We are a packaging service company that builds the equipment it takes to customers' packing lines. Our crews still lay flat card blanks (pads, tray blanks, slip sheets) on the product by hand, and we want a pick and place loader with an inclined magazine to do it.

1. Volume: 20 machines a year. Aim for a works cost under 16,000 dollars each, with no money for tooling.
2. Blanks are 200 to 600 mm wide, 230 to 500 mm high as they stand in the magazine, and weigh up to 0.5 kg. Place 25 a minute, one at a time.
3. The magazine takes at least 1,400 mm of stack, up to 60 kg.
4. Product tops pass 1,200 mm above the floor. Lay the blank level on them. No edge of the blank may dip below that height on the way, and its far edge must land at least 550 mm beyond the machine's feet.
5. Largest size: 3,000 mm long, 1,900 mm wide and 2,450 mm high with blanks loaded. Largest mass: 550 kg. Leave 95 mm clear under the frame for sweeping.
6. The side guides must reset to a new blank by hand. Other size settings may need a spanner.
7. Supply is 480 V three-phase at 60 Hz, 900 W at most, and air at 5.5 bar through a G3/8 hose.
8. Screen the moving parts on both long sides. The line's own interlocked fence closes the discharge end and joins the machine's safety circuit through a keyed 8-pole M12 plug.
9. A jam must not break anything.

The maker is a general machine builder with machining, fabrication, sheet metal and plastics work in house. It has the usual outside sources for castings, forgings, mouldings, extrusions, gears, coatings, drives and controls.

---

**What the blank has to do**

The blank stands on edge in a sloping stack and must end level, 1,200 mm up and well clear of the feet. That is about half a metre of travel and just over a quarter turn, 25 times a minute. The blank weighs only 5 N, so the loads that matter are the swinging gear, a jam, and 60 kg of card that has to slide.

**One motor or several**

Two servo axes would do the motion, but two drives, two reducers and their feedback work against the cost aim. Air is cheaper: a 50 mm cylinder at 5.5 bar gives 1,080 N, enough to swing an arm. It runs into its ends at speed, however, and the turn needs a second actuator in step with it.

I choose a crank. It brings the arms to rest at both ends, where the cups grip and release. A 60 mm throw on a 105 mm lever swings the arms 2 x asin(60/105) = 70 degrees. With 500 mm arms the cup bar's end positions lie 571 mm apart. The link is 339 mm between centres, so both strokes take half a turn.

**Turning the blank without scraping it**

A chain round the arm's pivot would turn the cups at a constant rate, so they would twist as they leave the stack. Instead, a 20 mm hardened rod on the cup bar slides through a ball bush that swivels on a fixed post. At each end of the stroke the bar moves within 4 degrees of the rod's own line. Over the first 5 degrees of swing the cups turn less than 1 degree.

In all they turn 103 degrees: 90, plus the magazine's 13 degree slope. With the bellows pressed in 4 mm, as at the pick, the lips end 1,216 mm above the floor. On the way, the blank's lower edge dips to about 1,228 mm in mid-swing. At their closest, the rod's arm and the bush stay 44 mm apart, where ISO 13854 asks 25 mm for a finger.

**Feeding 60 kg down a slope**

Gravity alone would need a steep magazine. At 25 degrees, enough for a friction of 0.47, the tail of a 1,400 mm stack would rest 1,369 + 1,400 x 0.42 = 1,960 mm up, above the head of the person who fills it. I take 13 degrees and help the stack with an 80 N spring drive, which pulls a follower by an endless rope. The stack then moves up to a friction of (135 + 80)/585 = 0.37, and it runs on slick plastic tape. The follower rides on two 20 mm bars in ball bushes, and a plunger parks it at the tail for filling.

Two 100 x 40 x 4 channels carry the bed. A person leaning on the tail with 1 kN, 0.87 m behind the posts, puts 870,000/39,900 = 22 MPa in them.

At the gate, four 0.5 mm spring fingers overlap the blank's sides by 3 mm and a lip holds its foot by 2 mm. All are slotted, because card varies. The gate's uprights slide in slotted beams.

**Gripping the blanks**

Four 50 mm bellows cups stand in two pairs, each 140 mm apart, so their rims stay 5 mm inside a 200 mm blank. Slots set the upper pair 205 to 305 mm above the bed and the lower pair 65 to 150 mm. Each cup is rated at 66 N, far above the blank's weight; the rest pulls it past the fingers. The arms stand 15 mm clear of a 600 mm blank on each side.

**Torque, and where the motor goes**

The swinging gear counts as about 8 kg at the cup bar, and the blank adds 0.5 kg. In mid-stroke their weight asks 8.5 x 9.81 x 0.5 x 0.67 = 28 N m at the arms, or about 16 N m at the crank. A friction limiter on the crankshaft slips at 60 N m.

The 0.55 kW brake motor gives 3.0 N m. Through a 60:1 worm at 60% efficiency that is 108 N m. If cold oil cuts the efficiency to 40%, 72 N m is left, so the limiter still slips before the motor stalls. A 0.37 kW motor would then give only 48 N m.

A reducer directly on the crankshaft would save a chain. Its motor would then reach 220 mm past the feet below product height, or lie under the gate among card scraps. I put it at the top of the near column. An 08B chain on equal 30-tooth sprockets comes down to the crank, with an idler in a slot on the slack side.

Both shafts are 30 mm C45 in sealed flange bearings. At 60 N m the crankshaft sees 16 x 60,000/(pi x 26³) = 17 MPa on the 26 mm left at a keyway, and twists about half a degree between limiter and crank. Bending is worse: in mid-stroke the link pulls with 60/0.06 = 1,000 N, 176 mm outside the far bearing's middle, which makes 176,000/2,650 = 66 MPa.

**A frame without tooling**

Twenty a year and no tooling money rule out castings and mouldings. The base, the columns (220 x 100 x 4) and the magazine are sawn S235 sections and laser-cut plate, welded and painted. Hollow sections keep the mass down. The crank, its lever and the swing arms are laser-cut from 20 mm plate, then bored and broached. Most covers are folded sheet, and clear panes are routed polycarbonate. The guides' clamps, the cup stems and the manifold are sawn or turned 6061-T6.

Welded frames pull out of true, so the joints between them have oversize holes under heavy washers, and shims level the reducer.

**Bought parts, wires and hoses**

Motor, reducer, limiter, bearings, ball bushes, cups, valve, ejector and all switchgear are catalogue items. The cabinet hangs on the near column and stands about 250 mm out from the base, which the width limit allows. The emergency stop, the window's switch and the line's plug each reach the safety relay on two channels.

One vacuum hose follows the near arm's edge to a manifold on the cup bar. The motor cable has a slack loop, and the door loom bends at the hinges.

**Building and servicing it**

The welded base comes first, then drive and bearings. The shafts go in endways, threading on limiter, cam and arms. Link, tilt gear and cups follow, then chain, magazine, gate, guides, air, guards and cabinet. The chain guard has an open-ended slot under a small cover, so it comes off without pulling the crankshaft.

**Check against the brief**

The changes asked for below under blank sizes, screening and jam are not yet in the model that follows, and all three hold up its release.

- Cost: not costed. It has to be worked out, platform included, against the 16,000 dollars before release. The single motor, the catalogue parts and the untooled processes serve it.
- Rate: met, 1,750/60 = 29 a minute. That the fingers let only one blank through at a time is to be tested with each card.
- Blank sizes: met, except for the lowest blanks. On a 230 mm blank the upper cups' rims reach its very edge, and only the lower two fingers hold it. A leak there weakens all four cups, so that pair must be smaller, or its slots must reach lower and the steady pins between the pairs must move. The gate closes only to 204 mm, so the fingers must be reset for 200 mm blanks.
- Stack: met, about 1,550 mm. Feeding 60 kg of rough card is to be tested.
- Placing: reach met, and height for stiff card. Release is at 1,216 mm less the card's thickness, and the far edge lands 619 mm beyond the feet. The blank drops the last 15 mm or so, so a level landing is to be tested. So is the sag of a thin 600 mm sheet, 205 mm of which hangs outside the cups' rims on each side: if it nears 16 mm, the cup rails must stand further apart.
- Size: met, about 2,630 x 1,680 mm, and 2,210 mm high with the tallest blanks.
- Clearance beneath: met, 110 mm.
- Mass: estimated at 440 kg, to be weighed.
- Guides by hand: met, with levers and wing screws. Gate and cups need spanners.
- Power: 0.55/0.75 + 0.12 = 0.85 kW before inverter losses, to be measured; the inverter's current limit must be set to keep it under 0.9 kW. Voltage: met, with a 480 V inverter and transformer. Air: met, with a G3/8 inlet, and a service unit and reservoir rated at 10 bar.
- Screening: missed in part. The middle of the crankshaft is open between the columns, and both long sides are open beside the magazine, where an arm can reach the gate. The near window ends 110 mm past the feet, 485 mm short of the far pane's end. Fixed clear panes must close both sides beside the magazine and, above the passing products, carry the near screen on to where the far pane ends and the fence starts, and a fixed tube, split so that the chain guard still comes off, must cover the crankshaft. How the tube is held between the chain guard, the cam guard and the far bearing has to be worked out. The panes' height and length have to be worked out from the reach distances in ISO 13857 for someone on the filling platform, 500 mm up, leaving the tail open for filling, and the guides' levers and the air lockout valve within reach. The fence's plug: met, by a keyed 8-pole M12 socket on the cabinet.
- Jam: met in mid-stroke, where the rock shaft gets 105 N m and its key 105,000/(15 x 3 x 20) = 117 MPa, half the lever's yield; missed near the ends. Five degrees before dead centre, 60 N m at the crank becomes roughly 800 to 1,200 N m at the rock shaft, more than its key can bear. The link must be a sprung one that gives way in both directions; its force, above the running load and below what the key bears, and its travel have to be worked out, and the crank guard may have to be deeper.

Two more trade-offs remain. The bed lies 1,370 to 1,750 mm up, so the person filling it needs a step. To prevent a fall, that is a bought free-standing platform with a handrail and a non-slip tread, supplied with the machine. It stands behind the base, beside the magazine's tail. Its tread is 500 mm high, with a step halfway, so the bed lies 870 to 1,250 mm above it. The platform is not in the model that follows, nor in its parts list, so it must be ordered separately with each machine. The low-stack eye misses narrow blanks; for those, the vacuum switch reports an empty magazine.

design.py (build123d, millimetres) builds the pieces and their assembly, and ends with product, the parts list, where each made piece names the folder of its shop programs. Its other words: bodies: what moves as one, the first standing still; joins: how the copies of a body hold; joints: a tree, each at 0 in the pose drawn; stops: copies that meet at the end of a range; loops: pins that close a linkage; couples: gears, screws, belts and cables; cables: drawn only; order: each copy with the way it comes from, and how far; show: about six seconds of the product at work; carries: the load of its use; yearly: how many are made in a year; spec: the ratings, loads, sizes and flows of such a product; drives: what moves each axis; tools: tool points with their payload; unit: two parts of one bought reducer or screw. Part 1 of 5:

FILE: design.py
"""Pick-and-place loader: a reciprocating vacuum placer with an inclined magazine for flat blanks."""
import math

from build123d import *


X, Y, Z = Vector(1, 0, 0), Vector(0, 1, 0), Vector(0, 0, 1)
LOW, HIGH = (Align.CENTER, Align.CENTER, Align.MIN), (Align.CENTER, Align.CENTER, Align.MAX)
SIDES = (-1, 1)  # near, far
CLEAR = {4: 4.5, 5: 5.5, 6: 6.6, 8: 9, 10: 11, 12: 13.5}  # clearance holes, ISO 273 medium
LOOSE, HEAVY_WASHER_T = {8: 13.5, 10: 16}, 4  # holes under heavy washers, where two weldments meet
RIVET_NUTS = {5: (7, 5, 11), 6: (9, 7, 14), 8: (11, 7, 16)}  # thread: hole, and depths at which the thread starts and ends
RIVET_SINK, LEAD_IN = 1, 1
CLINCH_HOLE, GLAND_HOLE = 6.4, 16.5
G18, G14, G38 = (9.73, 0.907), (13.16, 1.337), (16.66, 1.337)  # pipe threads, ISO 228: diameter, pitch


def sin(a):
    return math.sin(math.radians(a))


def cos(a):
    return math.cos(math.radians(a))


def reach(start, length, lean):
    """The point (x, z) that lies length from start, leaning from upright towards +x."""
    return start[0] + length * sin(lean), start[1] + length * cos(lean)


# Base; tubes are (width, height, wall)
BASE_L, BASE_W, BASE_H = 1200, 1400, 680
MID = BASE_W / 2
LEG, TOP_RAIL, LOW_RAIL, POST = (50, 50, 4), (50, 80, 5), (40, 150, 3), (60, 60, 3)
FOOT_PAD, FOOT_H, FOOT_PLATE_T, FOOT_THREAD = 10, 18, 20, 16  # levelling feet
LEG_Z = FOOT_H + FOOT_PLATE_T
LEG_TOP = BASE_H - TOP_RAIL[1]
LEG_XS, LEG_YS = (LEG[0] / 2, BASE_L - LEG[0] / 2), (LEG[1] / 2, BASE_W - LEG[1] / 2)
DECK_Z, PANEL_T = 260, 3
DECK_TOP = DECK_Z + PANEL_T
PANEL_Z, PANEL_SCREWS = (DECK_Z + LEG_TOP) / 2, 272
BEARER_X = 908  # under the columns
TIE_BAR, TIE_BARS = (33.7, 2.6), ((25, 578), (480, 625))
AIR_INLET = (100, 420)  # G3/8 through the deck
VENT = 5  # lets the air out of a tube that is welded shut

# Columns and head frame
COLUMN, COLUMN_X, COLUMN_TOP, COLUMN_CAP_T = (220, 100, 4), 970, 2040, 4
COLUMN_LEFT, COLUMN_RIGHT = COLUMN_X - COLUMN[0] / 2, COLUMN_X + COLUMN[0] / 2
NEAR_OUT, FAR_OUT = TOP_RAIL[0], BASE_W - TOP_RAIL[0]
NEAR_IN, FAR_IN = NEAR_OUT + COLUMN[1], FAR_OUT - COLUMN[1]
BEAM_H, BEAM_T, GATE_BEAM_X, REAR_BEAM_X = 90, 10, 868, 1062
BEAM_ZS = (1255, COLUMN_TOP - COLUMN_CAP_T - BEAM_H / 2)
BEAM_SLOT = (123, 520)
UPRIGHT, UPRIGHT_Y, UPRIGHT_TOP, UPRIGHT_FEET = (40, 40, 3), 245, 2025, (880, 580)
SLEEVE_D, SLEEVE_HOLE = 18, 18.5  # the sleeves keep the bolts from crushing the tube
UPRIGHT_X = GATE_BEAM_X - UPRIGHT[0] / 2
STAY, STAY_TOP = (GATE_BEAM_X + BEAM_T + POST[0] / 2, 750), 1020
STAY_TIE_Z, STAY_TIE_L, STAY_TIE_H = 635, 320, 50
PLATE_T = 12

# Linkage
CRANK = (1020, 850)
SHAFT_D, SHAFT_CENTRES, SHAFT_LEAN = 30, 350, -7
THROW, LEVER, ARM, CUP_REACH = 60, 105, 500, 100  # the swing is so long that no edge of the blank dips below the level at which it is laid down
ARM_START, SLOPE, ARM_WIDTHS, ARM_HOLES = 7, 13, (38, 22), (130, 380)  # the holes hold the arm while it is bored
ARM_TAPER = math.degrees(math.atan((ARM_WIDTHS[0] - ARM_WIDTHS[1]) / 2 / ARM))
HOSE_CLIPS, HOSE_OFF, CLIP_DEPTH = (150, 400), 8, 11  # along the arm's edge, out of the way of the widest blank
TILT = 90 + SLOPE
SWING = 2 * math.degrees(math.asin(THROW / LEVER))
ROCK = reach(CRANK, SHAFT_CENTRES, SHAFT_LEAN)
LINK = math.sqrt(SHAFT_CENTRES ** 2 - LEVER ** 2 + THROW ** 2)  # both strokes take half a turn
CRANK_START = SHAFT_LEAN + math.degrees(math.acos(LINK / SHAFT_CENTRES))
LEVER_START = CRANK_START + 90 - SWING / 2
CRANK_PIN, LEVER_PIN = reach(CRANK, THROW, CRANK_START), reach(ROCK, LEVER, LEVER_START)
CUP_BAR = reach(ROCK, ARM, ARM_START)
TILT_REACH = ARM * sin(SWING / 2) / sin(TILT / 2)  # cup bar to swivel at the ends of the stroke
SWIVEL_R = ARM * cos(SWING / 2) + TILT_REACH * cos(TILT / 2)
SWIVEL_AT = reach(ROCK, SWIVEL_R, ARM_START + SWING / 2)
TILT_START = ARM_START + SWING / 2 + TILT / 2
CRANK_KEY, ROCK_KEY, TILT_KEY = CRANK_START + 180, ARM_START + 180, TILT_START + 180  # where the keys point
HUB_R, HUB_T, EYE_WEB, PIN_D = 32, 20, 15, 12
KEY, SMALL_KEY = (8, 7, 28, 4, 3.3), (6, 6, 28, 3.5, 2.8)  # DIN 6885 A: width, height, length, depth in shaft, in hub
SHAFT_Y, SHAFT_L, SHAFT_EDGE = 160, 1222, 0.4
ARM_Y, CRANK_Y, CAM_Y = 325, 1366, 806  # middles; the arms' from the machine's middle
SPACER_L, BALL_W, ROD_END_H = 12, 16, 50
LINK_Y = CRANK_Y + HUB_T / 2 + SPACER_L + BALL_W / 2
LINK_ROD_L, LINK_ROD_D, LINK_THREAD_L = 275, 16, 34
CAM_T, CAM_HUB_R, CAM_R, VACUUM_LEAD = 12, 27, 50, 20
SWITCH_R, SWITCH_LEANS, SWITCH_PLATE_T, SWITCH_SCREWS = 40, (-55, -125), 5, 40  # home, vacuum
CAM_GUARD, CAM_STANDOFF, CAM_POST_SPOTS, GUARD_SHAFT_HOLE = (116, 116, 31), (30, 10), [(44 * s, -44 * s) for s in SIDES], SHAFT_D + 8
CAM_LOBE = 180 + VACUUM_LEAD  # vacuum comes on before the pick, and goes off as the blank lies level
CAM_START = SWITCH_LEANS[1] - VACUUM_LEAD + CAM_LOBE / 2 + 180
BUFFERS = [reach(ROCK, 80, LEVER_START + SWING / 2 + s * (SWING / 2 + 26)) for s in SIDES]
UCF_BOLTS, SHAFT_HOLE = 83, 45  # seat for a UCF206 bearing

# Cup carrier
BAR, BAR_L = (25, 25, 2), 600
BUSH = (20, 26, 20, 32, 3)  # bore, outside, length, flange, its thickness
JOURNAL_D, COLLAR_D, COLLAR_L, SPIGOT_D, SPIGOT_L = 19.9, 30, 11.8, 20.7, 25  # both journals lie in one pair of V-blocks for welding
JOURNAL_LS, SEAT_D, SEAT_L, SEAT_LEAD = (23, 28.2), 18, 34.8, 0.3
TILT_ARM_T, TILT_ARM_W, TILT_ARM_X = 35, 40, (-68, 22)  # it stays 44 clear of the swivel, ISO 13854 asks 25 for a finger
TILT_ARM_Y = MID + BAR_L / 2 + COLLAR_L + JOURNAL_LS[1]
TILT_ROD_D, TILT_ROD_L, TILT_SOCKET, TILT_ROD_SCREWS = 20, 380, 45, (12, 34)
SWIVEL_BLOCK_L, SWIVEL_SCREWS, SWIVEL_PLATE = 50, (35, 40), (60, 60, 20)  # housed ball bush 20, short
SWIVEL_FLOAT, ROLLER_POST_D, POST_JOURNAL_L = 1.5, 36, 23  # the swivel floats on its journal, so the rod is not forced sideways
CUP_Y, CUP_ZS, CUP_H = 70, (-55, -230), 43
CUP_SLOTS = ((-50, -150), (-205, -290))  # for blanks from 230 high
CUP_RAIL_W, CUP_RAIL_T, STEADY_Z, STEADY_D, STEADY_L, STEADY_STUD = 42, 12, -178, 10, 60, 11
STEM_D, STEM_THREAD, STEM_SHANK, AIR_BORE = 24, (16, 1.5), 24, 6
STEM_L = CUP_REACH - CUP_H - BAR[0] / 2 - CUP_RAIL_T
BAR_CLAMP, BAR_CLAMP_GAP, BAR_CLAMP_SCREWS = (56, 20, 40), 1, 40
BAR_NOTCH = (BAR[0] + 0.2, BAR[0] - BAR_CLAMP_GAP)  # shallower than the bar, so that it squeezes
MANIFOLD, GALLERY_Z, MANIFOLD_PORTS = (70, 30, 40), 29, (-14, 14)
GALLERY_L = MANIFOLD[0] / 2 - MANIFOLD_PORTS[0] + 6

# Drive
CHAIN_PITCH, CHAIN_ROLLER, CHAIN_H, TEETH, CHAIN_RUN, CHAIN_LEAN = 12.7, 8.51, 11.8, 30, 93, 15  # ISO 606 08B-1
PITCH_R = CHAIN_PITCH / 2 / sin(180 / TEETH)
CHAIN_CENTRES = CHAIN_RUN * CHAIN_PITCH
WHEEL = reach(CRANK, CHAIN_CENTRES, CHAIN_LEAN)
DRIVE_Y, CHAIN_Y, SPROCKET_HUB = 245, 325, 60
SPROCKET_KEY_Y, SPROCKET_SCREW_Y = CHAIN_Y - 11, CHAIN_Y - 14
LIMITER_D, LIMITER_NUT, LIMITER_KEY_Y, LIMITER_SCREW_Y = 88, 80, CHAIN_Y - 26, CHAIN_Y - 35
WORM_CENTRES, RATIO, REDUCER_FOOT, REDUCER_FLANGE, REDUCER_BOLTS = 63, 60, 112, 112, (100, 64)
MOTOR_D, MOTOR_L, MOTOR_ENTRY = 156, 290, (0, 98, -134)
TERMINAL_BOX, MOTOR_CABLE_D = (98, 60, 98), 11
MOTOR_FLANGE, MOTOR_SPIGOT, MOTOR_PCD, MOTOR_SHAFT = 120, 80, 100, 19  # IEC 80 B14
MOTOR_NM, MOTOR_RPM, WORM_EFFICIENCY = 3.0, 1750, 0.6
REDUCER_SOLE, SHIMS, SHIM_T = (138, 86), 3, 1  # the shims level the reducer on the welded shelf
SHELF_TOP, SHELF_X, SHELF_Y = WHEEL[1] - REDUCER_FOOT - SHIMS * SHIM_T, (1245, 1420), (88, 300)
TOWER, TOWER_STEM = (1388, 118), 22
GUARD_T, CHAIN_GUARD_Y, CHAIN_GUARD_W, CHAIN_GUARD_H = 1.5, 345, 150, 41.5
CHAIN_LINKS, IDLER_TEETH, IDLER_RING = 218, 15, (10, 17, 9)
IDLER_R = CHAIN_PITCH / 2 / sin(180 / IDLER_TEETH)
IDLER_AT, IDLER_TRAVEL = (105, -24.5), (-32, 8)  # along and across the chain; the slot takes up 29 of wear, more than two links
IDLER_SLOT = [(IDLER_AT[0], off) for off in IDLER_TRAVEL]
TENSIONER_PLATE, TENSIONER_CORNER, TENSIONER_STUB_AT, TENSIONER_NUT, IDLER_SPACER_L = (95, 85, 10), (85, -60), (150, -12), (25, 96, 10), 12
CHAIN_BACK_Y, GUARD_POST_D, GUARD_POST_STUD = 303, 20, 11.5
GUARD_POST_L, GUARD_STUD_L = CHAIN_BACK_Y - NEAR_IN - PLATE_T, CHAIN_GUARD_Y - CHAIN_BACK_Y - GUARD_T
GUARD_POST_SPOTS = [(165, -45), (1010, 0)]  # along and across the chain
SLOT_COVER_W, SLOT_COVER_SCREWS = 84, [(-45, s * 31) for s in SIDES]
GUARD_POSTS = [reach(reach(CRANK, along, CHAIN_LEAN), off, CHAIN_LEAN + 90) for along, off in GUARD_POST_SPOTS]
CRANK_GUARD, CRANK_GUARD_AT, STANDOFF_L, STANDOFFS = (220, 540, 69), (1030, 1020), 70, ((955, 975), (955, 1110))
FAR_RAIL, FAR_RAIL_L, FAR_RAIL_ZS, FAR_PANE_Y = 20, 720, (1265, 1890), 1330
FAR_PANE, FAR_PANE_PITCH = (710, 660, 6), 270
FAR_PANE_AT = (COLUMN_RIGHT + FAR_RAIL_L / 2, sum(FAR_RAIL_ZS) / 2)

# Magazine; its own x runs down the slope to 0 at the gate, its z is 0 on the bed
BAR_OVER_BED, CUP_PRESS = 355, 4  # the bellows are pressed in so far by the front blank
GATE = reach(reach(CUP_BAR, CUP_PRESS - CUP_REACH, 90 + SLOPE), -BAR_OVER_BED, SLOPE)
BED_L, BED_HALF, BED_RAIL, CHEEK_T = 1700, 100, (25, 50, 2), 6
TAPE, TAPE_SCREW, TRACK_SHIM_T = (16, 1), 25, 1.6  # the stack runs down by its weight on slide tape, which hangs from a screw at its upper end
TRACK_L, TRACK_D, TRACK_Y, TRACK_Z = BED_L - 2 * CHEEK_T, 20, 32, -22
CHANNEL, CHANNEL_X, CHANNEL_TOP = (100, 40, 4), (-1590, -140), -88
CHANNEL_Z, CHANNEL_FOOT = CHANNEL_TOP - CHANNEL[0] / 2, CHANNEL_TOP - CHANNEL[0]
BEAM_TIES, BEAM_TIE, BEAM_TIE_SCREWS = (-1455, -1030), (20, 80, 2 * (BED_HALF - CHANNEL[1])), 44
BEAM_RIB, BEAM_RIB_X = (20, 5), (-1475, -880)
POST_X, POST_YS, POST_PLATE_T, POST_TOP, POST_BOLTS = 80, (POST[1] / 2, BASE_W - POST[1] / 2), 8, 1452, 104
POST_FOOT, POST_PAD_T = (POST_BOLTS + 36, 76), 15
POST_Z = BASE_H + POST_PAD_T
CROSS_BEAM, CROSS_BEAM_TOP = (60, 40, 3), 1345
NOSE_BOLTS = 100
STACK_EYE, EYE_SCREWS = (POST_X - 82, CROSS_BEAM_TOP - 15), 25
BLOCK_L, BLOCK_H, BLOCK_SCREWS, BUMPER_L = 96, 21, (70, 40), 20  # housed ball bush 20, long
CARRIAGE_X = -CHEEK_T - BUMPER_L - BLOCK_L / 2
FOLLOWER_FACE = -CARRIAGE_X - CUP_PRESS - 1  # backs the last blank, and stops just short of the cups
FEED = TRACK_L - 2 * BUMPER_L - BLOCK_L
FOLLOWER_W, FOLLOWER_H, FOLLOWER_T, WEIGHT_W, WEIGHT_T = 140, 355, 4, 120, 20
PADDLE_W, PADDLE_FOOT, PADDLE_R = 190, 30, 20  # backs all four cups
PLUNGER_THREAD, PLUNGER_PIN, PLUNGER_TRAVEL = (12, 1.5), 6, 6  # drops behind the tail plate while the magazine is filled
PLUNGER_X = CARRIAGE_X - PLUNGER_PIN / 2 - 0.5
ROPE_D, ROPE_R, ROPE_Z, ROPE_XS = 1.5, 20, -47, (-1667, -58)  # a braked spring drive under the bed draws the follower on
ROPE_BOLT_X, ROPE_BOLT_L, ROPE_HOLE = -12, 70, 66
SHEAVE_RIM, SHEAVE_VEE, FEED_TAKE_UP = 3, 30, (-3, 15)  # the groove wedges the rope, which the drive's slots tighten to 100 N
FEED_DRIVE_D, FEED_SHELF, FEED_SHELF_Z, FEED_SCREWS, SHEAVE_T = 100, (70, 2 * BED_HALF, 6), -110, 70, 6
TAB_T, TAB_W, TAB_FLANGE, TAB_ZS, TAB_SCREWS = 4, 50, 30, (130, 290), 20
TAB_TAIL, TAB_FLARE, TAB_HOLE, TAB_SINK = 24, (17, 35), 6, 11.2  # the flare's length and angle; the countersink takes ISO 10642 M5
TAB_Y = UPRIGHT_Y - UPRIGHT[1] / 2 - TAB_T
FINGER_T, FINGER_L, FINGER_BITE, FINGER_GAUGE, FINGER_SCREWS = 0.5, 36, 3, 20, 30  # slots set the bite from nothing to twice this
BOTTOM_TAB, BOTTOM_LIP = (124, 50, 3), 2
TAB_LS = [round((reach(GATE, z, SLOPE)[0] - UPRIGHT_X) / cos(SLOPE)) for z in TAB_ZS]

# Side guides
BLANK_HALF, BLANK_HALVES = 220, (100, 300)
WIDTH_BAR, BAR_SPACER_L = 25, 15
WIDTH_BAR_TOP = POST_TOP + BAR_SPACER_L + WIDTH_BAR
WIDTH_BAR_Z = WIDTH_BAR_TOP - WIDTH_BAR / 2
GUIDE, GUIDE_X, GUIDE_SCREWS, GUIDE_OFFSET, GUIDE_DROP = (60, 6), (-765, 735), 40, 110, 75
ROD_D, ROD_L, ROD_Z = 19, 465, WIDTH_BAR_Z + 20
ROD_BORE, FOOT_SQUARE, GUIDE_SINK = ROD_D + 0.1, WIDTH_BAR + 0.2, 13.44  # the countersink takes ISO 10642 M6
ROD_FLAT = 8  # from the axis; the screws bear on it, so the guides stay in line
ROD_Y = BLANK_HALF + GUIDE_OFFSET
ROD_FOOT, ROD_FOOT_TOP, ROD_SCREW_Z = (50, 40, 80), 55, 40
CLAMP, CLAMP_TAIL, CLAMP_SCREWS, CLAMP_SCREW_Y, HANGER_T = 40, 42, 22, 31, 4
CLAMP_ZS, STOP_CLAMP_ZS = (1830, 1735), (1631, 1910)
WIDTH_STOPS = (BLANK_HALVES[1] + GUIDE_OFFSET + ROD_FOOT[1] / 2 + 5, BLANK_HALVES[0] + GUIDE_OFFSET - ROD_FOOT[1] / 2 - 5)

# Cabinet; its own x and y lie in the back, from the middle
CABINET, CABINET_AT, SHEET_T, RETURN = (400, 760, 235), (1068, 1107), 2, 40
CABINET_BOLTS = [(x, y) for x in (-140, -30) for y in (-245, 245)]
DOOR, DOOR_T, DOOR_X, GASKET_T, GASKET_SQUEEZE = (360, 720, 20), 3, -3, 4, 1.4
DOOR_Z = CABINET[2] + GASKET_T - GASKET_SQUEEZE + DOOR[2]
HINGE_D, HINGE_YS, DOOR_SWING = 12, (-250, 250), 155
HINGE_X = DOOR_X - DOOR[0] / 2 - HINGE_D / 2
LATCH_X, LATCH_YS = 188, (-300, 300)
BUTTON_HOLE, BUTTONS = 30.5, [(-80, 286 - 48 * k) for k in range(5)]  # IEC 60947-5-1, 30 mm
HANDLE, HANDLE_SCREWS = (80, 230), 56
DOOR_PLUGS, DOOR_PLUG_D, LEGEND, LEGEND_AT = ((115, -114), (-17, 151)), 16, (108, 20, 1), (HANDLE[0], 298)
CONDUIT_HUB, ROOF_VENT, ROOF_VENT_D = (152, 135), (45, 110), 144  # in the roof: x, and from the back
SUPPLY_INLET, LINE_SOCKET = (335, 70), (-110, 45)  # in the right wall: y, and from the back
PRODUCT_EYE, GUARD_SWITCH, WALL_GLANDS = (73, 35), (293, 18), ((-50, 35), (170, 35))  # the eye lies 36 below the blank as it is laid down
INLET_PINS = ((-4, -4), (4, -4), (4, 4), (-4, 4))
BACK_PANEL, PANEL_STUDS, PANEL_GAP = (312, 672, 4), (282, 642), 10  # all inside the cabinet
DIN_L, DIN_YS, DIN_SCREWS = 290, (HANDLE[1], 60, -275), 270  # EN 60715 top hat, 35 x 7.5
MODULES = {  # x, rail, width, height, depth, poles
    "disconnect": (HANDLE[0], 0, 54, 80, 75, 3), "fuses": (20, 0, 54, 80, 70, 3), "contactor 1": (-32, 0, 45, 78, 90, 3),
    "contactor 2": (-80, 0, 45, 78, 90, 3), "breaker": (-123, 0, 36, 84, 72, 3), "safety": (-113, 1, 54, 100, 115, 7),
    "controller": (-20, 1, 130, 90, 75, 13), "brake relay": (68, 1, 18, 80, 70, 2), "supply": (112, 1, 40, 90, 100, 3),
    "terminals": (0, 2, 210, 50, 50, 21)}
WIRE_Z = 30
CORES, CORE_PITCH, DOOR_TIE, WALL_TIE = (4, 2, 3, 2, 3), 9, (-130, 30), (110, 170)  # the door loom: cores to each button and lamp, and its two ties
INVERTER, INVERTER_AT, INVERTER_SCREWS = (72, 140, 130), (-110, -130), 156
TRANSFORMER_AT, TRANSFORMER_SCREWS = (70, -130), (90, 110)
EARTH_STUD, DOOR_STUD, EARTH_COLLAR = (176, -345), (-120, -200), 3

# Fittings on the columns: middles as (x, z) or (y, z), and the pitch of their two screws
JUNCTION, JUNCTION_AT, JUNCTION_SCREWS = (140, 90, 62), (1170, 1855), [(-50, -25), (50, 25)]
MOTOR_GLAND_AT = (36, -15)  # in the junction box's back
ELBOW_AT, GLAND_AT, LID_SCREWS = (38, 11), (-38, -8), (126, 76)
ELBOW_DROP, ELBOW_OUT, CONDUIT_D, CONDUIT_WALL, CONDUIT_GRIP = 45, 62, 42, 1.6, 18
COLUMN_SCREWS = ((1030, 1877), (970, 1505))  # close two spare tapped holes
BLANKING_SCREWS, SIDE_SCREW = ((900, 2022), (1060, 2022), (1060, 1916), (900, 1814), (888, 1537)), (77, 1814)
RATING_PLATE, RATING_PLATE_AT = (96, 96, 1), (990, 1965)
WINDOW, WINDOW_Y, WINDOW_Z, WINDOW_KNOB, WINDOW_SWING = (228, 750, 6), 62, 1400, (1190, 1582), 90
LEAF, LEAF_PIN, KNUCKLE_D, KNUCKLE_L, LEAF_GAUGE, LEAF_PITCH = (25, 720, 1.2), 3.2, 5.6, 30, 14, 120  # piano hinge 50 x 1.2
LEAF_SCREWS = [[LEAF_PITCH * (k - 2.5 + s / 4) for k in range(6)] for s in SIDES]  # staggered, so that the heads pass each other
WINDOW_STOP_Y, MAGNET_L = 135, 12
VALVE_AT, VALVE_SCREWS = (1030, 1560), 36
EJECTOR_AT, EJECTOR_SCREWS = (1030, 1410), 50
SPLITTER_AT, SPLITTER_SCREWS = (930, 1420), 150
SERVICE_AT, SERVICE_SCREWS, SERVICE_RISE = (1295, 540), 50, 35
MAGNET_AT = (CABINET_AT[0] + CABINET[0] / 2 + 12, CABINET_AT[1] + GUARD_SWITCH[0])
RESERVOIR_D, RESERVOIR_L, RESERVOIR_Z, RESERVOIR_SCREWS = 42, 480, 1635, 540

# Ties and clips along the cable ways
TIE_BORE, TIE_OFF = 12, 10
BEAM_TIE_YS, BEAM_TIE_Z, STAY_CABLE_Z, SLOPE_TIE_XS = (260, 380, 500, 620), 1222, 980, (-180, -470, -780)
DECK_CLIP_X, DECK_CLIP_YS, COLUMN_CLIP_X, COLUMN_CLIP_ZS = 840, (1000, 680, 360), 880, (450, 750, 1050)


def place(origin, z=Z, x=None):
    """A place with its z, and its x if that matters, along the given ways."""
    return Location(Plane(origin, x_dir=x, z_dir=z))


def point(p, y):
    return Vector(p[0], y, p[1])


def way(lean):
    return Vector(sin(lean), 0, cos(lean))


def across(p, y, lean=0):
    """On a shaft: z runs away from the operator, x leans from upright."""
    return place(point(p, y), Y, way(lean))


def facing(p, y):
    """On a wall: z faces the operator, y is up."""
    return place(point(p, y), -Y, X)


def spot(frame, *p):
    return (frame * Pos(*p)).position


def less(p, origin):
    return p[0] - origin[0], p[1] - origin[1]


def grid(dx, dy):
    return [(a * dx / 2, b * dy / 2) for a in SIDES for b in SIDES]


MAGAZINE = Pos(point(GATE, MID)) * Rot(0, SLOPE, 0)
CARRIER = Pos(point(CUP_BAR, MID)) * Rot(0, SLOPE, 0)
REDUCER = facing(WHEEL, DRIVE_Y)
MOTOR = place((WHEEL[0] - REDUCER_FLANGE, DRIVE_Y, WHEEL[1] - WORM_CENTRES), X, -Y)
BOX = facing(CABINET_AT, NEAR_OUT)
PANEL = BOX * Pos(0, 0, SHEET_T + PANEL_GAP + BACK_PANEL[2])
FRONT = BOX * Pos(0, 0, DOOR_Z)
LID = facing(JUNCTION_AT, NEAR_IN - JUNCTION[2] - 3)
CONDUIT_FOOT = spot(BOX, CONDUIT_HUB[0], CABINET[1] / 2 + 4, CONDUIT_HUB[1])
CONDUIT_RUN = spot(LID, ELBOW_AT[0], ELBOW_AT[1] - ELBOW_DROP + CONDUIT_GRIP, ELBOW_OUT) - CONDUIT_FOOT
CONDUIT = place(CONDUIT_FOOT, Z, (CONDUIT_RUN.X, CONDUIT_RUN.Y, 0))
TABS = [[MAGAZINE * place((0, s * TAB_Y, z), s * Y, X) for z in TAB_ZS] for s in SIDES]
SWIVEL_Y = TILT_ARM_Y + TILT_ARM_T / 2 + BLOCK_H
ROLLER_POST_Y = SWIVEL_Y + SWIVEL_PLATE[2] + BUSH[4] + SWIVEL_FLOAT
ROLLER_POST_L = FAR_IN - PLATE_T - ROLLER_POST_Y
ARM_EDGE = Pos(0, ARM_WIDTHS[0] / 2) * Rot(0, 0, ARM_TAPER) * place((0, 0, 0), Y, -X)  # from the hub's middle: x runs up the edge that faces the gate


# Features that many pieces share

def hole(at, along, d, depth, tip=False):
    """A hole from at; a blind one ends in the drill's point."""
    with Locations(place(at, along)):
        Cylinder(d / 2, depth, align=LOW, mode=Mode.SUBTRACT)
        if tip:
            with Locations((0, 0, depth)):
                Cone(d / 2, 0, 0.3 * d, align=LOW, mode=Mode.SUBTRACT)


PITCH = {4: 0.7, 5: 0.8, 6: 1, 8: 1.25, 10: 1.5, 12: 1.75, 16: 2}  # ISO 261 coarse


def tap_drill(d, pitch):
    return round(d - pitch + 0.001, 1)


def tapped(at, along, d, depth, pitch=None):
    """A blind thread, drilled three pitches deeper."""
    pitch = pitch or PITCH[d]
    hole(at, along, d, depth)
    hole(at, along, tap_drill(d, pitch), depth + 3 * pitch, tip=True)


def sink(at, along, d, depth=LEAD_IN):
    """A 90 degree countersink or lead-in at the mouth of a hole."""
    with Locations(place(at, along)):
        Cone(d / 2 + depth, d / 2, depth, align=LOW, mode=Mode.SUBTRACT)


def lead_ins(at, d, t, depth=LEAD_IN):
    sink((*at, 0), Z, d, depth)
    sink((*at, t), -Z, d, depth)


def rivet_hole(at, along, d, wall):
    """Takes a countersunk rivet nut, where a tube's wall is too thin for the thread."""
    hole(at, along, RIVET_NUTS[d][0], wall)
    sink(at, along, RIVET_NUTS[d][0], RIVET_SINK)


def rod(d, z0, z1, mode=Mode.ADD):
    with Locations((0, 0, (z0 + z1) / 2)):
        Cylinder(d / 2, abs(z1 - z0), mode=mode)


def hexagon(flats, z0, z1):
    with BuildSketch(Plane.XY.offset(z0)) as outline:
        RegularPolygon(flats / 2, 6, major_radius=False)
    extrude(outline.sketch, z1 - z0)


def circles(points, d):
    with Locations(*points):
        Circle(d / 2, mode=Mode.SUBTRACT)


def slot(a, b, width, mode=Mode.SUBTRACT):
    SlotCenterPoint((Vector(a) + Vector(b)) / 2, b, width, mode=mode)


def tube(size, length):
    """A rectangular hollow section up z."""
    w, h, wall = size
    with BuildSketch() as section:
        RectangleRounded(w, h, 2 * wall)
        RectangleRounded(w - 2 * wall, h - 2 * wall, wall, mode=Mode.SUBTRACT)
    extrude(section.sketch, length)


def vented_tube(size, length):
    with BuildPart() as piece:
        tube(size, length)
        hole((0, -size[1] / 2, 80), Y, VENT, size[2])
    return piece.part


def plate(w, h, t, corner, holes=(), d=0):
    with BuildPart() as piece:
        with BuildSketch():
            RectangleRounded(w, h, corner)
            if holes:
                circles(holes, d)
        extrude(amount=t)
    return piece.part


def ring(bore, outside, length):
    with BuildPart() as piece:
        rod(outside, 0, length)
        rod(bore, 0, length, Mode.SUBTRACT)
    return piece.part


def fold(corners, t, width, plane=Plane.XZ, radius=None):
    """Sheet bent along the corners of its middle line, to an inside radius of one thickness."""
    with BuildSketch(plane) as section:
        with BuildLine():
            FilletPolyline(*corners, radius=(radius or t) + t / 2)
        trace(line_width=t)
    extrude(section.sketch, width / 2, both=True)


def trough(w, h, t):
    return [(-(w - t) / 2, h), (-(w - t) / 2, t / 2), ((w - t) / 2, t / 2), ((w - t) / 2, h)]


def pan(size, t):
    """A tray with four flanges and relieved corners."""
    w, h, depth = size
    fold(trough(w, depth, t), t, h - 6 * t)
    fold(trough(h, depth, t), t, w - 6 * t, Plane.YZ)


def keyed_bore(d, key):
    Circle(d / 2, mode=Mode.SUBTRACT)
    Rectangle(d / 2 + key[4], key[0], align=(Align.MIN, Align.CENTER), mode=Mode.SUBTRACT)


def keyway(d, z, key):
    with BuildSketch(Plane((d / 2 - key[3], 0, z), x_dir=Z, z_dir=X)) as outline:
        SlotOverall(key[2], key[0])
    extrude(outline.sketch, key[3], mode=Mode.SUBTRACT)


def break_ends(piece, size):
    """Chamfers the outer rim at both ends of a round piece."""
    rims = piece.edges().filter_by(GeomType.CIRCLE).group_by(Axis.Z)
    chamfer([rims[k].sort_by(SortBy.RADIUS)[-1] for k in (0, -1)], size)


def stud(d, pitch, shoulder, tip):
    """A male thread from a shoulder, with a relief of two pitches."""
    relief = shoulder + math.copysign(2 * pitch, tip - shoulder)
    rod(relief_d(d, pitch), shoulder, relief)
    rod(d, relief, tip)


def relief_d(d, pitch):
    return round(d - 1.4 * pitch, 1)


# Base

def make_leg():
    with BuildPart() as leg:
        add(vented_tube(LEG, LEG_TOP - LEG_Z))
        for s in SIDES:
            rivet_hole((0, LEG[1] / 2, PANEL_Z + s * PANEL_SCREWS / 2 - LEG_Z), -Y, 5, LEG[2])
    return leg.part


def make_foot_plate():
    return plate(*LEG[:2], FOOT_PLATE_T, 2 * LEG[2], [(0, 0)], FOOT_THREAD)


def make_top_rail():
    return vented_tube(TOP_RAIL, BASE_L - 2 * PANEL_T)


def make_post_pad():
    return plate(POST_FOOT[0], TOP_RAIL[0], POST_PAD_T, 5, [(s * POST_BOLTS / 2, 0) for s in SIDES], 8)


def make_rail_cap():
    return plate(*TOP_RAIL[:2], PANEL_T, 2 * TOP_RAIL[2])


def make_side_rail():
    return vented_tube(LOW_RAIL, BASE_L - 2 * LEG[0])


def make_end_rail():
    return vented_tube(LOW_RAIL, BASE_W - 2 * LEG[1])


def make_bearer():
    return vented_tube(POST, BASE_W - LEG[1] - LOW_RAIL[0])


def make_side_panel():
    return plate(BASE_L, LEG_TOP - DECK_Z, PANEL_T, 2, grid(BASE_L - LEG[0], PANEL_SCREWS), CLEAR[6])


def make_deck():
    w, h = BASE_L - LEG[0], BASE_W - LEG[1]
    with BuildPart() as deck:
        with BuildSketch():
            Rectangle(w, h)
            with GridLocations(w, h, 2, 2):
                Rectangle(LEG[0] + 12, LEG[1] + 12, mode=Mode.SUBTRACT)  # clears the legs and their welds
            circles([less(AIR_INLET, (BASE_L / 2, MID))], 17)
            circles([(DECK_CLIP_X - BASE_L / 2, y - MID) for y in DECK_CLIP_YS], CLEAR[6])
        extrude(amount=PANEL_T)
    return deck.part


def make_tie_bar():
    d, wall = TIE_BAR
    return ring(d - 2 * wall, d, FAR_OUT - NEAR_OUT)


# Columns and head frame

def make_near_column():
    def wall(x, y, z, along, d):
        feature = rivet_hole if d in RIVET_NUTS else hole
        feature((x - COLUMN_X, y - (NEAR_OUT + NEAR_IN) / 2, z - DECK_TOP), along, d, COLUMN[2])

    with BuildPart() as column:
        tube(COLUMN, COLUMN_TOP - COLUMN_CAP_T - DECK_TOP)
        for x, z in CABINET_BOLTS:
            wall(CABINET_AT[0] + x, NEAR_OUT, CABINET_AT[1] + z, Y, 8)
        for x, z in COLUMN_SCREWS:
            wall(x, NEAR_OUT, z, Y, 8)
        for s in SIDES:
            for (x, z), pitch in ((VALVE_AT, VALVE_SCREWS), (EJECTOR_AT, EJECTOR_SCREWS), (SPLITTER_AT, SPLITTER_SCREWS)):
                wall(x, NEAR_IN, z + s * pitch / 2, -Y, 4)
        for z in LEAF_SCREWS[0]:
            wall(COLUMN_RIGHT, WINDOW_Y + KNUCKLE_D / 2 + LEAF_GAUGE, WINDOW_Z + z, -X, 4)
        for x, z in BLANKING_SCREWS:
            wall(x, NEAR_OUT, z, Y, 4)
        wall(COLUMN_LEFT, *SIDE_SCREW, X, 4)
        for z in COLUMN_CLIP_ZS:
            wall(COLUMN_CLIP_X, NEAR_IN, z, -Y, CLEAR[6])
    return column.part


def make_far_column():
    with BuildPart() as column:
        tube(COLUMN, COLUMN_TOP - COLUMN_CAP_T - DECK_TOP)
        for x, z in (CRANK, ROCK):
            hole((x - COLUMN_X, COLUMN[1] / 2, z - DECK_TOP), -Y, SHAFT_HOLE, COLUMN[1])
        for x, z in (*BUFFERS, *STANDOFFS):
            rivet_hole((x - COLUMN_X, COLUMN[1] / 2, z - DECK_TOP), -Y, 6, COLUMN[2])
        for s in SIDES:
            rivet_hole((-COLUMN[0] / 2, SERVICE_AT[0] - (FAR_IN + FAR_OUT) / 2 + s * SERVICE_SCREWS / 2, SERVICE_AT[1] + SERVICE_RISE - DECK_TOP), X, 5, COLUMN[2])
    return column.part


def make_column_cap():
    return plate(*COLUMN[:2], COLUMN_CAP_T, 2 * COLUMN[2])


def make_bearing_plate():
    shafts = [(0, 0), less(ROCK, CRANK)]
    with BuildPart() as pad:
        with BuildSketch():
            with Locations((-30, SHAFT_CENTRES / 2)):
                RectangleRounded(180, SHAFT_CENTRES + 140, 10)
            circles(shafts, SHAFT_HOLE)
            with Locations(*shafts):
                circles(grid(UCF_BOLTS, UCF_BOLTS), 10)
        extrude(amount=PLATE_T)
    return pad.part


def make_gate_beam():
    with BuildPart() as beam:
        with BuildSketch():
            Rectangle(FAR_IN - NEAR_IN, BEAM_H)
            for s in SIDES:
                slot((s * BEAM_SLOT[0], 0), (s * BEAM_SLOT[1], 0), CLEAR[10])
                circles([(s * NOSE_BOLTS / 2, 0)], LOOSE[10])
            circles([(y - MID, BEAM_TIE_Z - BEAM_ZS[0]) for y in BEAM_TIE_YS], CLEAR[6])
        extrude(amount=BEAM_T)
    return beam.part


def make_rear_beam():
    with BuildPart() as beam:
        with BuildSketch():
            Rectangle(FAR_IN - NEAR_IN, BEAM_H)
            circles([(DRIVE_Y - MID, WHEEL[1] - WORM_CENTRES - BEAM_ZS[1])], MOTOR_D + 10)  # arches over the motor
        extrude(amount=BEAM_T)
    return beam.part


def upright(k, bolts):
    """A side of the gate, hung in the slots of both gate beams."""
    s, foot = SIDES[k], UPRIGHT_FEET[k]
    tube(UPRIGHT, UPRIGHT_TOP - foot)
    for z in bolts:
        hole((-UPRIGHT[0] / 2, 0, z - foot), X, SLEEVE_HOLE, UPRIGHT[2])
        hole((UPRIGHT[0] / 2, 0, z - foot), -X, CLEAR[10], UPRIGHT[2])
    for tab, length in zip(TABS[k], TAB_LS):
        for t in SIDES:
            rivet_hole(spot(tab, -length, t * TAB_SCREWS / 2, TAB_T) - Vector(UPRIGHT_X, MID + s * UPRIGHT_Y, foot), s * Y, 5, UPRIGHT[2])


def make_near_upright():
    with BuildPart() as side:
        upright(0, BEAM_ZS)
        for s in SIDES:
            rivet_hole((0, -UPRIGHT[1] / 2, RESERVOIR_Z + s * RESERVOIR_SCREWS / 2 - UPRIGHT_FEET[0]), Y, 5, UPRIGHT[2])
    return side.part


def make_far_upright():
    with BuildPart() as side:
        upright(1, (*BEAM_ZS, STAY_TIE_Z))
    return side.part


def make_stay_post():
    with BuildPart() as post:
        tube(POST, STAY_TOP - DECK_TOP)
        for s in SIDES:
            rivet_hole((0, POST[1] / 2, CRANK[1] + s * SWITCH_SCREWS / 2 - DECK_TOP), -Y, 5, POST[2])
        hole((0, -POST[1] / 2, STAY_CABLE_Z - DECK_TOP), Y, CLEAR[6], POST[2])
    return post.part


def make_stay_tie():
    start = STAY[1] - POST[1] / 2 + 10
    with BuildPart() as tie:
        with BuildSketch():
            RectangleRounded(STAY_TIE_L, STAY_TIE_H, 3, align=(Align.MIN, Align.CENTER))
            slot((MID + BEAM_SLOT[0] - start, 0), (STAY_TIE_L - 22, 0), CLEAR[10])
        extrude(amount=BEAM_T)
    return tie.part


def make_switch_plate():
    side = CAM_GUARD[0] + 8
    with BuildPart() as bracket:
        with BuildSketch():
            with Locations((side / 2, 0)):
                RectangleRounded(CRANK[0] - STAY[0] + 18 + side / 2, side, 5, align=(Align.MAX, Align.CENTER))
            circles([(0, 0)], GUARD_SHAFT_HOLE)
            circles([reach((0, 0), SWITCH_R, lean) for lean in SWITCH_LEANS], 12.5)
            circles([(STAY[0] - CRANK[0], s * SWITCH_SCREWS / 2) for s in SIDES], CLEAR[5])
            circles(CAM_POST_SPOTS, 6)
        extrude(amount=SWITCH_PLATE_T)
    return bracket.part


def make_roller_bracket():
    root = COLUMN_X - SWIVEL_AT[0]
    with BuildPart() as bracket:
        with BuildSketch():
            Polygon((root, -45), (0, -25), (0, 25), (root, 45), align=None)
            Circle(25)
            circles([(0, 0)], CLEAR[12])
        extrude(amount=PLATE_T)
    return bracket.part


WEB = (COLUMN_X, SHELF_TOP - PLATE_T)  # the drive web's origin


def make_drive_web():
    step, end = SHELF_X[0] - COLUMN_X, SHELF_X[1] - 20 - COLUMN_X
    with BuildPart() as web:
        with BuildSketch():
            Polygon((0, -85), (step, -85), (end, -30), (end, 0), (step, 0), (step, 38), (0, 38), align=None)
            circles([less(GUARD_POSTS[1], WEB)], 8)
            with Locations(less(JUNCTION_AT, WEB)):
                circles(JUNCTION_SCREWS, 5)
                circles([MOTOR_GLAND_AT], 36)
        extrude(amount=PLATE_T)
    return web.part


def make_drive_shelf():
    origin = (WHEEL[0], DRIVE_Y)
    with BuildPart() as shelf:
        with BuildSketch():
            with Locations(less((SHELF_X[0], SHELF_Y[0]), origin)):
                RectangleRounded(SHELF_X[1] - SHELF_X[0], SHELF_Y[1] - SHELF_Y[0], 10, align=Align.MIN)
            circles(grid(*REDUCER_BOLTS), CLEAR[8])
            circles([less(TOWER, origin)], 16)
        extrude(amount=PLATE_T)
    return shelf.part


def make_reducer_shim():
    with BuildPart() as shim:
        with BuildSketch():
            RectangleRounded(*REDUCER_SOLE, 5)
            for x, y in grid(*REDUCER_BOLTS)[2:]:
                slot((x, y), (-REDUCER_SOLE[0], y), CLEAR[8])  # slides in past the slackened bolts
        extrude(amount=SHIM_T)
    return shim.part


def make_shelf_gusset():
    with BuildPart() as gusset:
        with BuildSketch():
            Polygon((0, 0), (0, -50), (15, -50), (125, -10), (125, 0), align=None)
        extrude(amount=PLATE_T)
    return gusset.part


# Shafts and linkage

CRANKSHAFT_KEYS = [y - SHAFT_Y for y in (LIMITER_KEY_Y, CRANK_Y)]
ROCK_SHAFT_KEYS = [y - SHAFT_Y for y in (MID - ARM_Y, MID + ARM_Y, CRANK_Y)]


def shaft(keys):
    with BuildPart() as piece:
        rod(SHAFT_D, 0, SHAFT_L)
        break_ends(piece, SHAFT_EDGE)
        for z in keys:
            keyway(SHAFT_D, z, KEY)
    return piece.part


def make_crankshaft():
    return shaft(CRANKSHAFT_KEYS)


def make_rock_shaft():
    return shaft(ROCK_SHAFT_KEYS)


def keyed_lever(length, widths, eye, turn=180, holes=()):
    """A hub with a keyway and a set screw on the key, and a tapered blade out to an eye."""
    with BuildPart() as lever:
        with BuildSketch():
            Circle(HUB_R)
            with Locations(Rot(0, 0, turn)):
                Polygon((0, -widths[0] / 2), (length, -widths[1] / 2), (length, widths[1] / 2), (0, widths[0] / 2), align=None)
                with Locations((length, 0)):
                    Circle(eye / 2 + EYE_WEB)
                    Circle(eye / 2, mode=Mode.SUBTRACT)
                for r in holes:
                    circles([(r, 0)], CLEAR[6])
            keyed_bore(SHAFT_D, KEY)
        extrude(amount=HUB_T)
        hole((HUB_R, 0, HUB_T / 2), -X, 8, HUB_R - SHAFT_D / 2)
        lead_ins((0, 0), SHAFT_D, HUB_T)
        if eye == BUSH[1]:
            lead_ins((-length, 0), eye, HUB_T)
    return lever.part


def make_crank():
    return keyed_lever(THROW, (52, 34), PIN_D)


def make_lever():
    return keyed_lever(LEVER, (52, 34), PIN_D, LEVER_START - ROCK_KEY)


def make_swing_arm():
    with BuildPart() as arm:
        add(keyed_lever(ARM, ARM_WIDTHS, BUSH[1], holes=ARM_HOLES))
        for r in HOSE_CLIPS:
            hole(spot(ARM_EDGE, r, 0, 0) + Z * HUB_T / 2, -Plane(ARM_EDGE).z_dir, CLEAR[6], CLIP_DEPTH, tip=True)
    return arm.part


def make_link_rod():
    with BuildPart() as link:
        rod(LINK_ROD_D, LINK_THREAD_L, LINK_ROD_L - LINK_THREAD_L)
        stud(PIN_D, PITCH[PIN_D], LINK_THREAD_L, 0)
        stud(PIN_D, PITCH[PIN_D], LINK_ROD_L - LINK_THREAD_L, LINK_ROD_L)  # left hand
        break_ends(link, 1.2)
        hole((LINK_ROD_D / 2, 0, LINK_ROD_L / 2), -X, 5.5, LINK_ROD_D)  # for a tommy bar
    return link.part


def make_timing_cam():
    with BuildPart() as cam:
        with BuildSketch():
            with BuildLine():
                lobe = CenterArc((0, 0), CAM_R, 180 - CAM_LOBE / 2, CAM_LOBE)
                Polyline(lobe @ 1, (0, 0), lobe @ 0)
            make_face()
            Circle(CAM_HUB_R)
            circles([(0, 0)], SHAFT_D)
        extrude(amount=CAM_T)
        hole((CAM_HUB_R, 0, CAM_T / 2), -X, 6, CAM_HUB_R)
        lead_ins((0, 0), SHAFT_D, CAM_T)
    return cam.part


def make_tilt_arm():
    mouth = (TILT_ARM_X[0], 0, TILT_ARM_T / 2)
    with BuildPart() as arm:
        with BuildSketch():
            with Locations((sum(TILT_ARM_X) / 2, 0)):
                Rectangle(TILT_ARM_X[1] - TILT_ARM_X[0], TILT_ARM_W)
            keyed_bore(SEAT_D, SMALL_KEY)
        extrude(amount=TILT_ARM_T)
        sink((0, 0, 0), Z, SEAT_D, SEAT_LEAD)
        hole(mouth, X, TILT_ROD_D, TILT_SOCKET + 1, tip=True)
        sink(mouth, X, TILT_ROD_D)
        for x in TILT_ROD_SCREWS:
            hole((TILT_ARM_X[0] + TILT_SOCKET - x, TILT_ARM_W / 2, TILT_ARM_T / 2), -Y, CLEAR[6], TILT_ARM_W / 2)
    return arm.part


def make_tilt_rod():
    with BuildPart() as bar:
        rod(TILT_ROD_D, 0, TILT_ROD_L)
        break_ends(bar, LEAD_IN)
        for z in TILT_ROD_SCREWS:
            hole((TILT_ROD_D / 2, 0, z), -X, 6, TILT_ROD_D)
    return bar.part


def make_swivel_plate():
    with BuildPart() as swivel:
        Box(*SWIVEL_PLATE, align=LOW)
        Hole(BUSH[1] / 2)
        sink((0, 0, SWIVEL_PLATE[2]), -Z, BUSH[1])
        with GridLocations(*SWIVEL_SCREWS, 2, 2):
            Hole(CLEAR[6] / 2)
    return swivel.part


def make_roller_post():
    with BuildPart() as post:
        rod(JOURNAL_D, -POST_JOURNAL_L, 0)
        rod(ROLLER_POST_D, 0, ROLLER_POST_L)
        break_ends(post, 1)
        tapped((0, 0, ROLLER_POST_L), -Z, 12, 24)
    return post.part


# Cup carrier

def make_cup_bar():
    with BuildPart() as bar:
        tube(BAR, BAR_L)
        for z in (SPIGOT_L + 10, BAR_L - SPIGOT_L - 10):
            hole((0, -BAR[1] / 2, z), Y, VENT, BAR[2])  # vent and drain
    return bar.part


def journal(length):
    rod(SPIGOT_D, -SPIGOT_L, 0)
    rod(COLLAR_D, 0, COLLAR_L)
    rod(JOURNAL_D, COLLAR_L, COLLAR_L + length)


def make_near_journal():
    with BuildPart() as pin:
        journal(JOURNAL_LS[0])
        break_ends(pin, 0.5)
    return pin.part


def make_far_journal():
    seat = COLLAR_L + JOURNAL_LS[1]
    with BuildPart() as pin:
        journal(JOURNAL_LS[1])
        rod(SEAT_D - 0.02, seat, seat + SEAT_L)
        break_ends(pin, 0.5)
        keyway(SEAT_D, seat + TILT_ARM_T / 2, SMALL_KEY)
        tapped((0, 0, seat + SEAT_L), -Z, 6, 13)
    return pin.part


def make_cup_rail():
    with BuildPart() as rail:
        with BuildSketch():
            slot((BAR_CLAMP_SCREWS / 2, 0), (CUP_SLOTS[1][1], 0), CUP_RAIL_W, Mode.ADD)
            for top, foot in CUP_SLOTS:
                slot((top, 0), (foot, 0), STEM_THREAD[0] + 0.5)
            circles([(-BAR_CLAMP_SCREWS / 2, 0), (BAR_CLAMP_SCREWS / 2, 0), (STEADY_Z, 0)], 6)
        extrude(amount=CUP_RAIL_T)
    return rail.part


def make_bar_clamp():
    with BuildPart() as clamp:
        Box(*BAR_CLAMP, align=LOW)
        with Locations((0, 0, BAR_CLAMP[2])):
            Box(BAR_NOTCH[0], BAR_CLAMP[1], BAR_NOTCH[1], align=HIGH, mode=Mode.SUBTRACT)
        for s in SIDES:
            hole((s * BAR_CLAMP_SCREWS / 2, 0, 0), Z, CLEAR[6], BAR_CLAMP[2])
    return clamp.part


def make_cup_stem():
    with BuildPart() as stem:
        rod(STEM_D, 0, STEM_L)
        stud(*STEM_THREAD, 0, -STEM_SHANK)
        break_ends(stem, 1)
        rod(AIR_BORE, -STEM_SHANK, STEM_L, Mode.SUBTRACT)
        tapped((0, 0, STEM_L), -Z, G14[0], 12, G14[1])
        tapped((0, 0, -STEM_SHANK), Z, G18[0], 8, G18[1])
    return stem.part


def make_steady_pin():
    with BuildPart() as pin:
        rod(STEADY_D, 0, STEADY_L)
        stud(6, PITCH[6], 0, -STEADY_STUD)
        break_ends(pin, 0.7)
        hole((STEADY_D / 2, 0, 15), -X, 3, STEADY_D)  # for a tommy bar
    return pin.part


def make_manifold():
    length, width, _ = MANIFOLD
    with BuildPart() as block:
        Box(*MANIFOLD, align=LOW)
        hole((length / 2, 0, GALLERY_Z), -X, tap_drill(*G18), GALLERY_L, tip=True)
        hole((length / 2, 0, GALLERY_Z), -X, G18[0], 8)
        for s in SIDES:
            tapped((s * BAR_CLAMP_SCREWS / 2, 0, 0), Z, 6, 15)
            for x in MANIFOLD_PORTS:
                hole((x, s * width / 2, GALLERY_Z), -s * Y, tap_drill(*G18), width / 2)
                hole((x, s * width / 2, GALLERY_Z), -s * Y, G18[0], 8)
    return block.part


# Guards

def pillar(length):
    """A stud at its foot and a tapped hole in its top."""
    with BuildPart() as post:
        rod(GUARD_POST_D, 0, length)
        stud(8, PITCH[8], 0, -GUARD_POST_STUD)
        break_ends(post, 1)
        tapped((0, 0, length), -Z, 8, 16)
    return post.part


def make_guard_post():
    return pillar(GUARD_POST_L)


def make_guard_stud():
    return pillar(GUARD_STUD_L)


def make_chain_guard_back():
    with BuildPart() as back:
        with BuildSketch():
            with Locations((CHAIN_CENTRES / 2, 0)):
                RectangleRounded(CHAIN_CENTRES + CHAIN_GUARD_W, CHAIN_GUARD_W, 4)
            circles([(0, 0)], LIMITER_NUT + 12)
            circles([(CHAIN_CENTRES, 0)], SPROCKET_HUB + 12)
            slot(*IDLER_SLOT, LOOSE[10])
            circles(CAM_POST_SPOTS, CLEAR[6])
            circles(GUARD_POST_SPOTS, LOOSE[8])
        extrude(amount=GUARD_T)
    return back.part


def make_crank_guard_back():
    with BuildPart() as back:
        with BuildSketch():
            RectangleRounded(*CRANK_GUARD[:2], 4)
            circles([less(p, CRANK_GUARD_AT) for p in (CRANK, ROCK)], SHAFT_HOLE)
            circles([less(p, CRANK_GUARD_AT) for p in (*BUFFERS, *STANDOFFS)], CLEAR[6])
        extrude(amount=GUARD_T)
    return back.part


def make_tensioner_stub():
    return vented_tube(UPRIGHT, GUARD_POST_L - TENSIONER_PLATE[2])


def make_tensioner_plate():
    with BuildPart() as bracket:
        with BuildSketch():
            with Locations(TENSIONER_CORNER):
                RectangleRounded(*TENSIONER_PLATE[:2], 6, align=Align.MIN)
            slot(*IDLER_SLOT, CLEAR[10])
            circles(GUARD_POST_SPOTS[:1], 8)
        extrude(amount=TENSIONER_PLATE[2])
    return bracket.part


def make_tensioner_nut():
    return plate(*TENSIONER_NUT, 4, [(0, 0)], 10)  # covers the slot at every setting

def make_chain_guard():
    length = CHAIN_CENTRES + CHAIN_GUARD_W
    with BuildPart() as guard:
        pan((length, CHAIN_GUARD_W, CHAIN_GUARD_H), GUARD_T)
        with BuildSketch():
            with Locations((-CHAIN_CENTRES / 2, 0)):
                with Locations(*[(along, -off) for along, off in GUARD_POST_SPOTS]):
                    Circle(LOOSE[8] / 2)
                with Locations(*SLOT_COVER_SCREWS):
                    Circle(CLINCH_HOLE / 2)
                slot((0, 0), (-CHAIN_GUARD_W, 0), GUARD_SHAFT_HOLE, Mode.ADD)  # drops over the crankshaft
        extrude(amount=CHAIN_GUARD_H, mode=Mode.SUBTRACT)
    return guard.part


def make_slot_cover():
    """Shuts the chain guard's slot, on its face and its end."""
    end = -(CHAIN_GUARD_W + GUARD_T) / 2 - 0.5
    with BuildPart() as cover:
        fold([(0, GUARD_T / 2), (end, GUARD_T / 2), (end, CHAIN_GUARD_H + GUARD_T)], GUARD_T, SLOT_COVER_W)
        hole((0, 0), Z, GUARD_SHAFT_HOLE, GUARD_T)
        for p in SLOT_COVER_SCREWS:
            hole(p, Z, CLEAR[5], GUARD_T)
    return cover.part


def make_cam_guard():
    with BuildPart() as guard:
        pan(CAM_GUARD, GUARD_T)
        hole((0, 0), Z, GUARD_SHAFT_HOLE, GUARD_T)
        for p in CAM_POST_SPOTS:
            hole(p, Z, CLEAR[6], GUARD_T)
    return guard.part


def make_crank_guard():
    with BuildPart() as guard:
        pan(CRANK_GUARD, GUARD_T)
        for p in STANDOFFS:
            hole(less(p, CRANK_GUARD_AT), Z, CLEAR[6], GUARD_T)
    return guard.part


def make_window():
    origin = (COLUMN_RIGHT, WINDOW_Z)
    with BuildPart() as pane:
        with BuildSketch():
            with Locations((2, 0)):
                RectangleRounded(*WINDOW[:2], 8, align=(Align.MIN, Align.CENTER))
            circles([(KNUCKLE_D / 2 + LEAF_GAUGE, z) for z in LEAF_SCREWS[1]], CLEAR[5])  # room for the pane to grow
            circles([less(MAGNET_AT, origin)], CLEAR[6])
            circles([less(WINDOW_KNOB, origin)], CLEAR[8])
        extrude(amount=WINDOW[2])
    return pane.part


FAR_PANE_HOLES = [(k * FAR_PANE_PITCH, z - FAR_PANE_AT[1]) for z in FAR_RAIL_ZS for k in (-1, 0, 1)]


def make_far_pane():
    return plate(*FAR_PANE, 8, FAR_PANE_HOLES, CLEAR[6])


def make_far_rail():
    with BuildPart() as rail:
        Box(FAR_RAIL_L, FAR_RAIL, FAR_RAIL)
        with GridLocations(FAR_PANE_PITCH, 0, 3, 1):
            Hole(5 / 2)
    return rail.part


# Magazine

def make_post():
    return vented_tube(POST, POST_TOP - POST_Z - 2 * POST_PLATE_T)


def make_post_foot():
    return plate(*POST_FOOT, POST_PLATE_T, 5, [(s * POST_BOLTS / 2, (TOP_RAIL[0] - POST[1]) / 2) for s in SIDES], LOOSE[8])


def make_post_cap():
    return plate(*POST[:2], POST_PLATE_T, 2 * POST[2], [(0, 0)], 8)


def make_cross_beam():
    return vented_tube(CROSS_BEAM, BASE_W - 2 * POST[1])


def make_sloping_beam():
    w, h, wall = CHANNEL
    with BuildPart() as beam:
        with BuildSketch():
            Rectangle(w, h, align=(Align.CENTER, Align.MIN))
            with Locations((0, wall)):
                Rectangle(w - 2 * wall, h, align=(Align.CENTER, Align.MIN), mode=Mode.SUBTRACT)
        extrude(amount=CHANNEL_X[1] - CHANNEL_X[0])
        for x in BEAM_TIES:
            for s in SIDES:
                hole((s * BEAM_TIE_SCREWS / 2, 0, x - CHANNEL_X[0]), Y, CLEAR[8], wall)
        for x in SLOPE_TIE_XS:
            hole((0, 0, x - CHANNEL_X[0]), Y, CLEAR[6], wall)
    return beam.part


def make_beam_rib():
    with BuildPart() as rib:
        with Locations((sum(BEAM_RIB_X) / 2, 0)):
            Box(BEAM_RIB_X[1] - BEAM_RIB_X[0], *BEAM_RIB, align=LOW)
        for x in BEAM_TIES:
            hole((x, 0), Z, CLEAR[8], BEAM_RIB[1])
    return rib.part


def make_beam_tie():
    with BuildPart() as tie:
        Box(*BEAM_TIE)
        for y, z in grid(BEAM_TIE_SCREWS, BEAM_TIE[2]):
            tapped((0, y, z), (0, 0, -z), 8, 15)
    return tie.part


def make_bed_rail():
    with BuildPart() as rail:
        add(vented_tube(BED_RAIL, TRACK_L))
        rivet_hole((0, BED_RAIL[1] / 2, TAPE_SCREW), -Y, 5, BED_RAIL[2])
    return rail.part


def make_bed_end():
    return plate(2 * BED_HALF, BED_RAIL[1], CHEEK_T, 2 * BED_RAIL[2], [(s * TRACK_Y, TRACK_Z + BED_RAIL[1] / 2) for s in (-1, 0, 1)], CLEAR[8])


def cheek(*corners, holes=()):
    with BuildPart() as piece:
        with BuildSketch():
            Polygon(*corners, align=None)
            if holes:
                circles(holes, 4)
        extrude(amount=CHEEK_T)
    return piece.part


def make_tail_cheek():
    return cheek((0, CHANNEL_FOOT), (110, CHANNEL_FOOT), (110, CHANNEL_TOP), (85, CHANNEL_TOP), (85, -20), (25, -20), (25, CHANNEL_TOP), (0, CHANNEL_TOP))


def make_nose_cheek():
    nose = [((GATE_BEAM_X - BEAM_T - GATE[0] - z * sin(SLOPE)) / cos(SLOPE), z) for z in (-145, -80)]
    return cheek((-490, CHANNEL_FOOT), (CHANNEL_X[1], CHANNEL_FOOT), (CHANNEL_X[1], -145), *nose, (-170, -80), (-170, -20), (-290, -20), (-290, CHANNEL_TOP), (-490, CHANNEL_TOP))


def make_saddle():
    def top(x):
        return x, GATE[1] + ((GATE[0] - POST_X - x) * sin(SLOPE) + CHANNEL_TOP) / cos(SLOPE) - CROSS_BEAM_TOP

    x, z = less(STACK_EYE, (POST_X, CROSS_BEAM_TOP))
    return cheek((-100, -40), (-65, -40), (-65, 0), (60, 0), top(60), top(-100), holes=[(x, z + s * EYE_SCREWS / 2) for s in SIDES])


def make_nose_plate():
    return plate(2 * (BED_HALF + CHEEK_T), BEAM_H, BEAM_T, 4, [(s * NOSE_BOLTS / 2, 0) for s in SIDES], 10)  # flush with the cheeks and welded from inside, so that the gate closes up to them


def make_feed_shelf():
    with BuildPart() as shelf:
        with BuildSketch():
            RectangleRounded(*FEED_SHELF[:2], 2)
            for s in SIDES:
                slot(*[(x, ROPE_R + s * FEED_SCREWS / 2) for x in FEED_TAKE_UP], CLEAR[6])
        extrude(amount=FEED_SHELF[2])
    return shelf.part
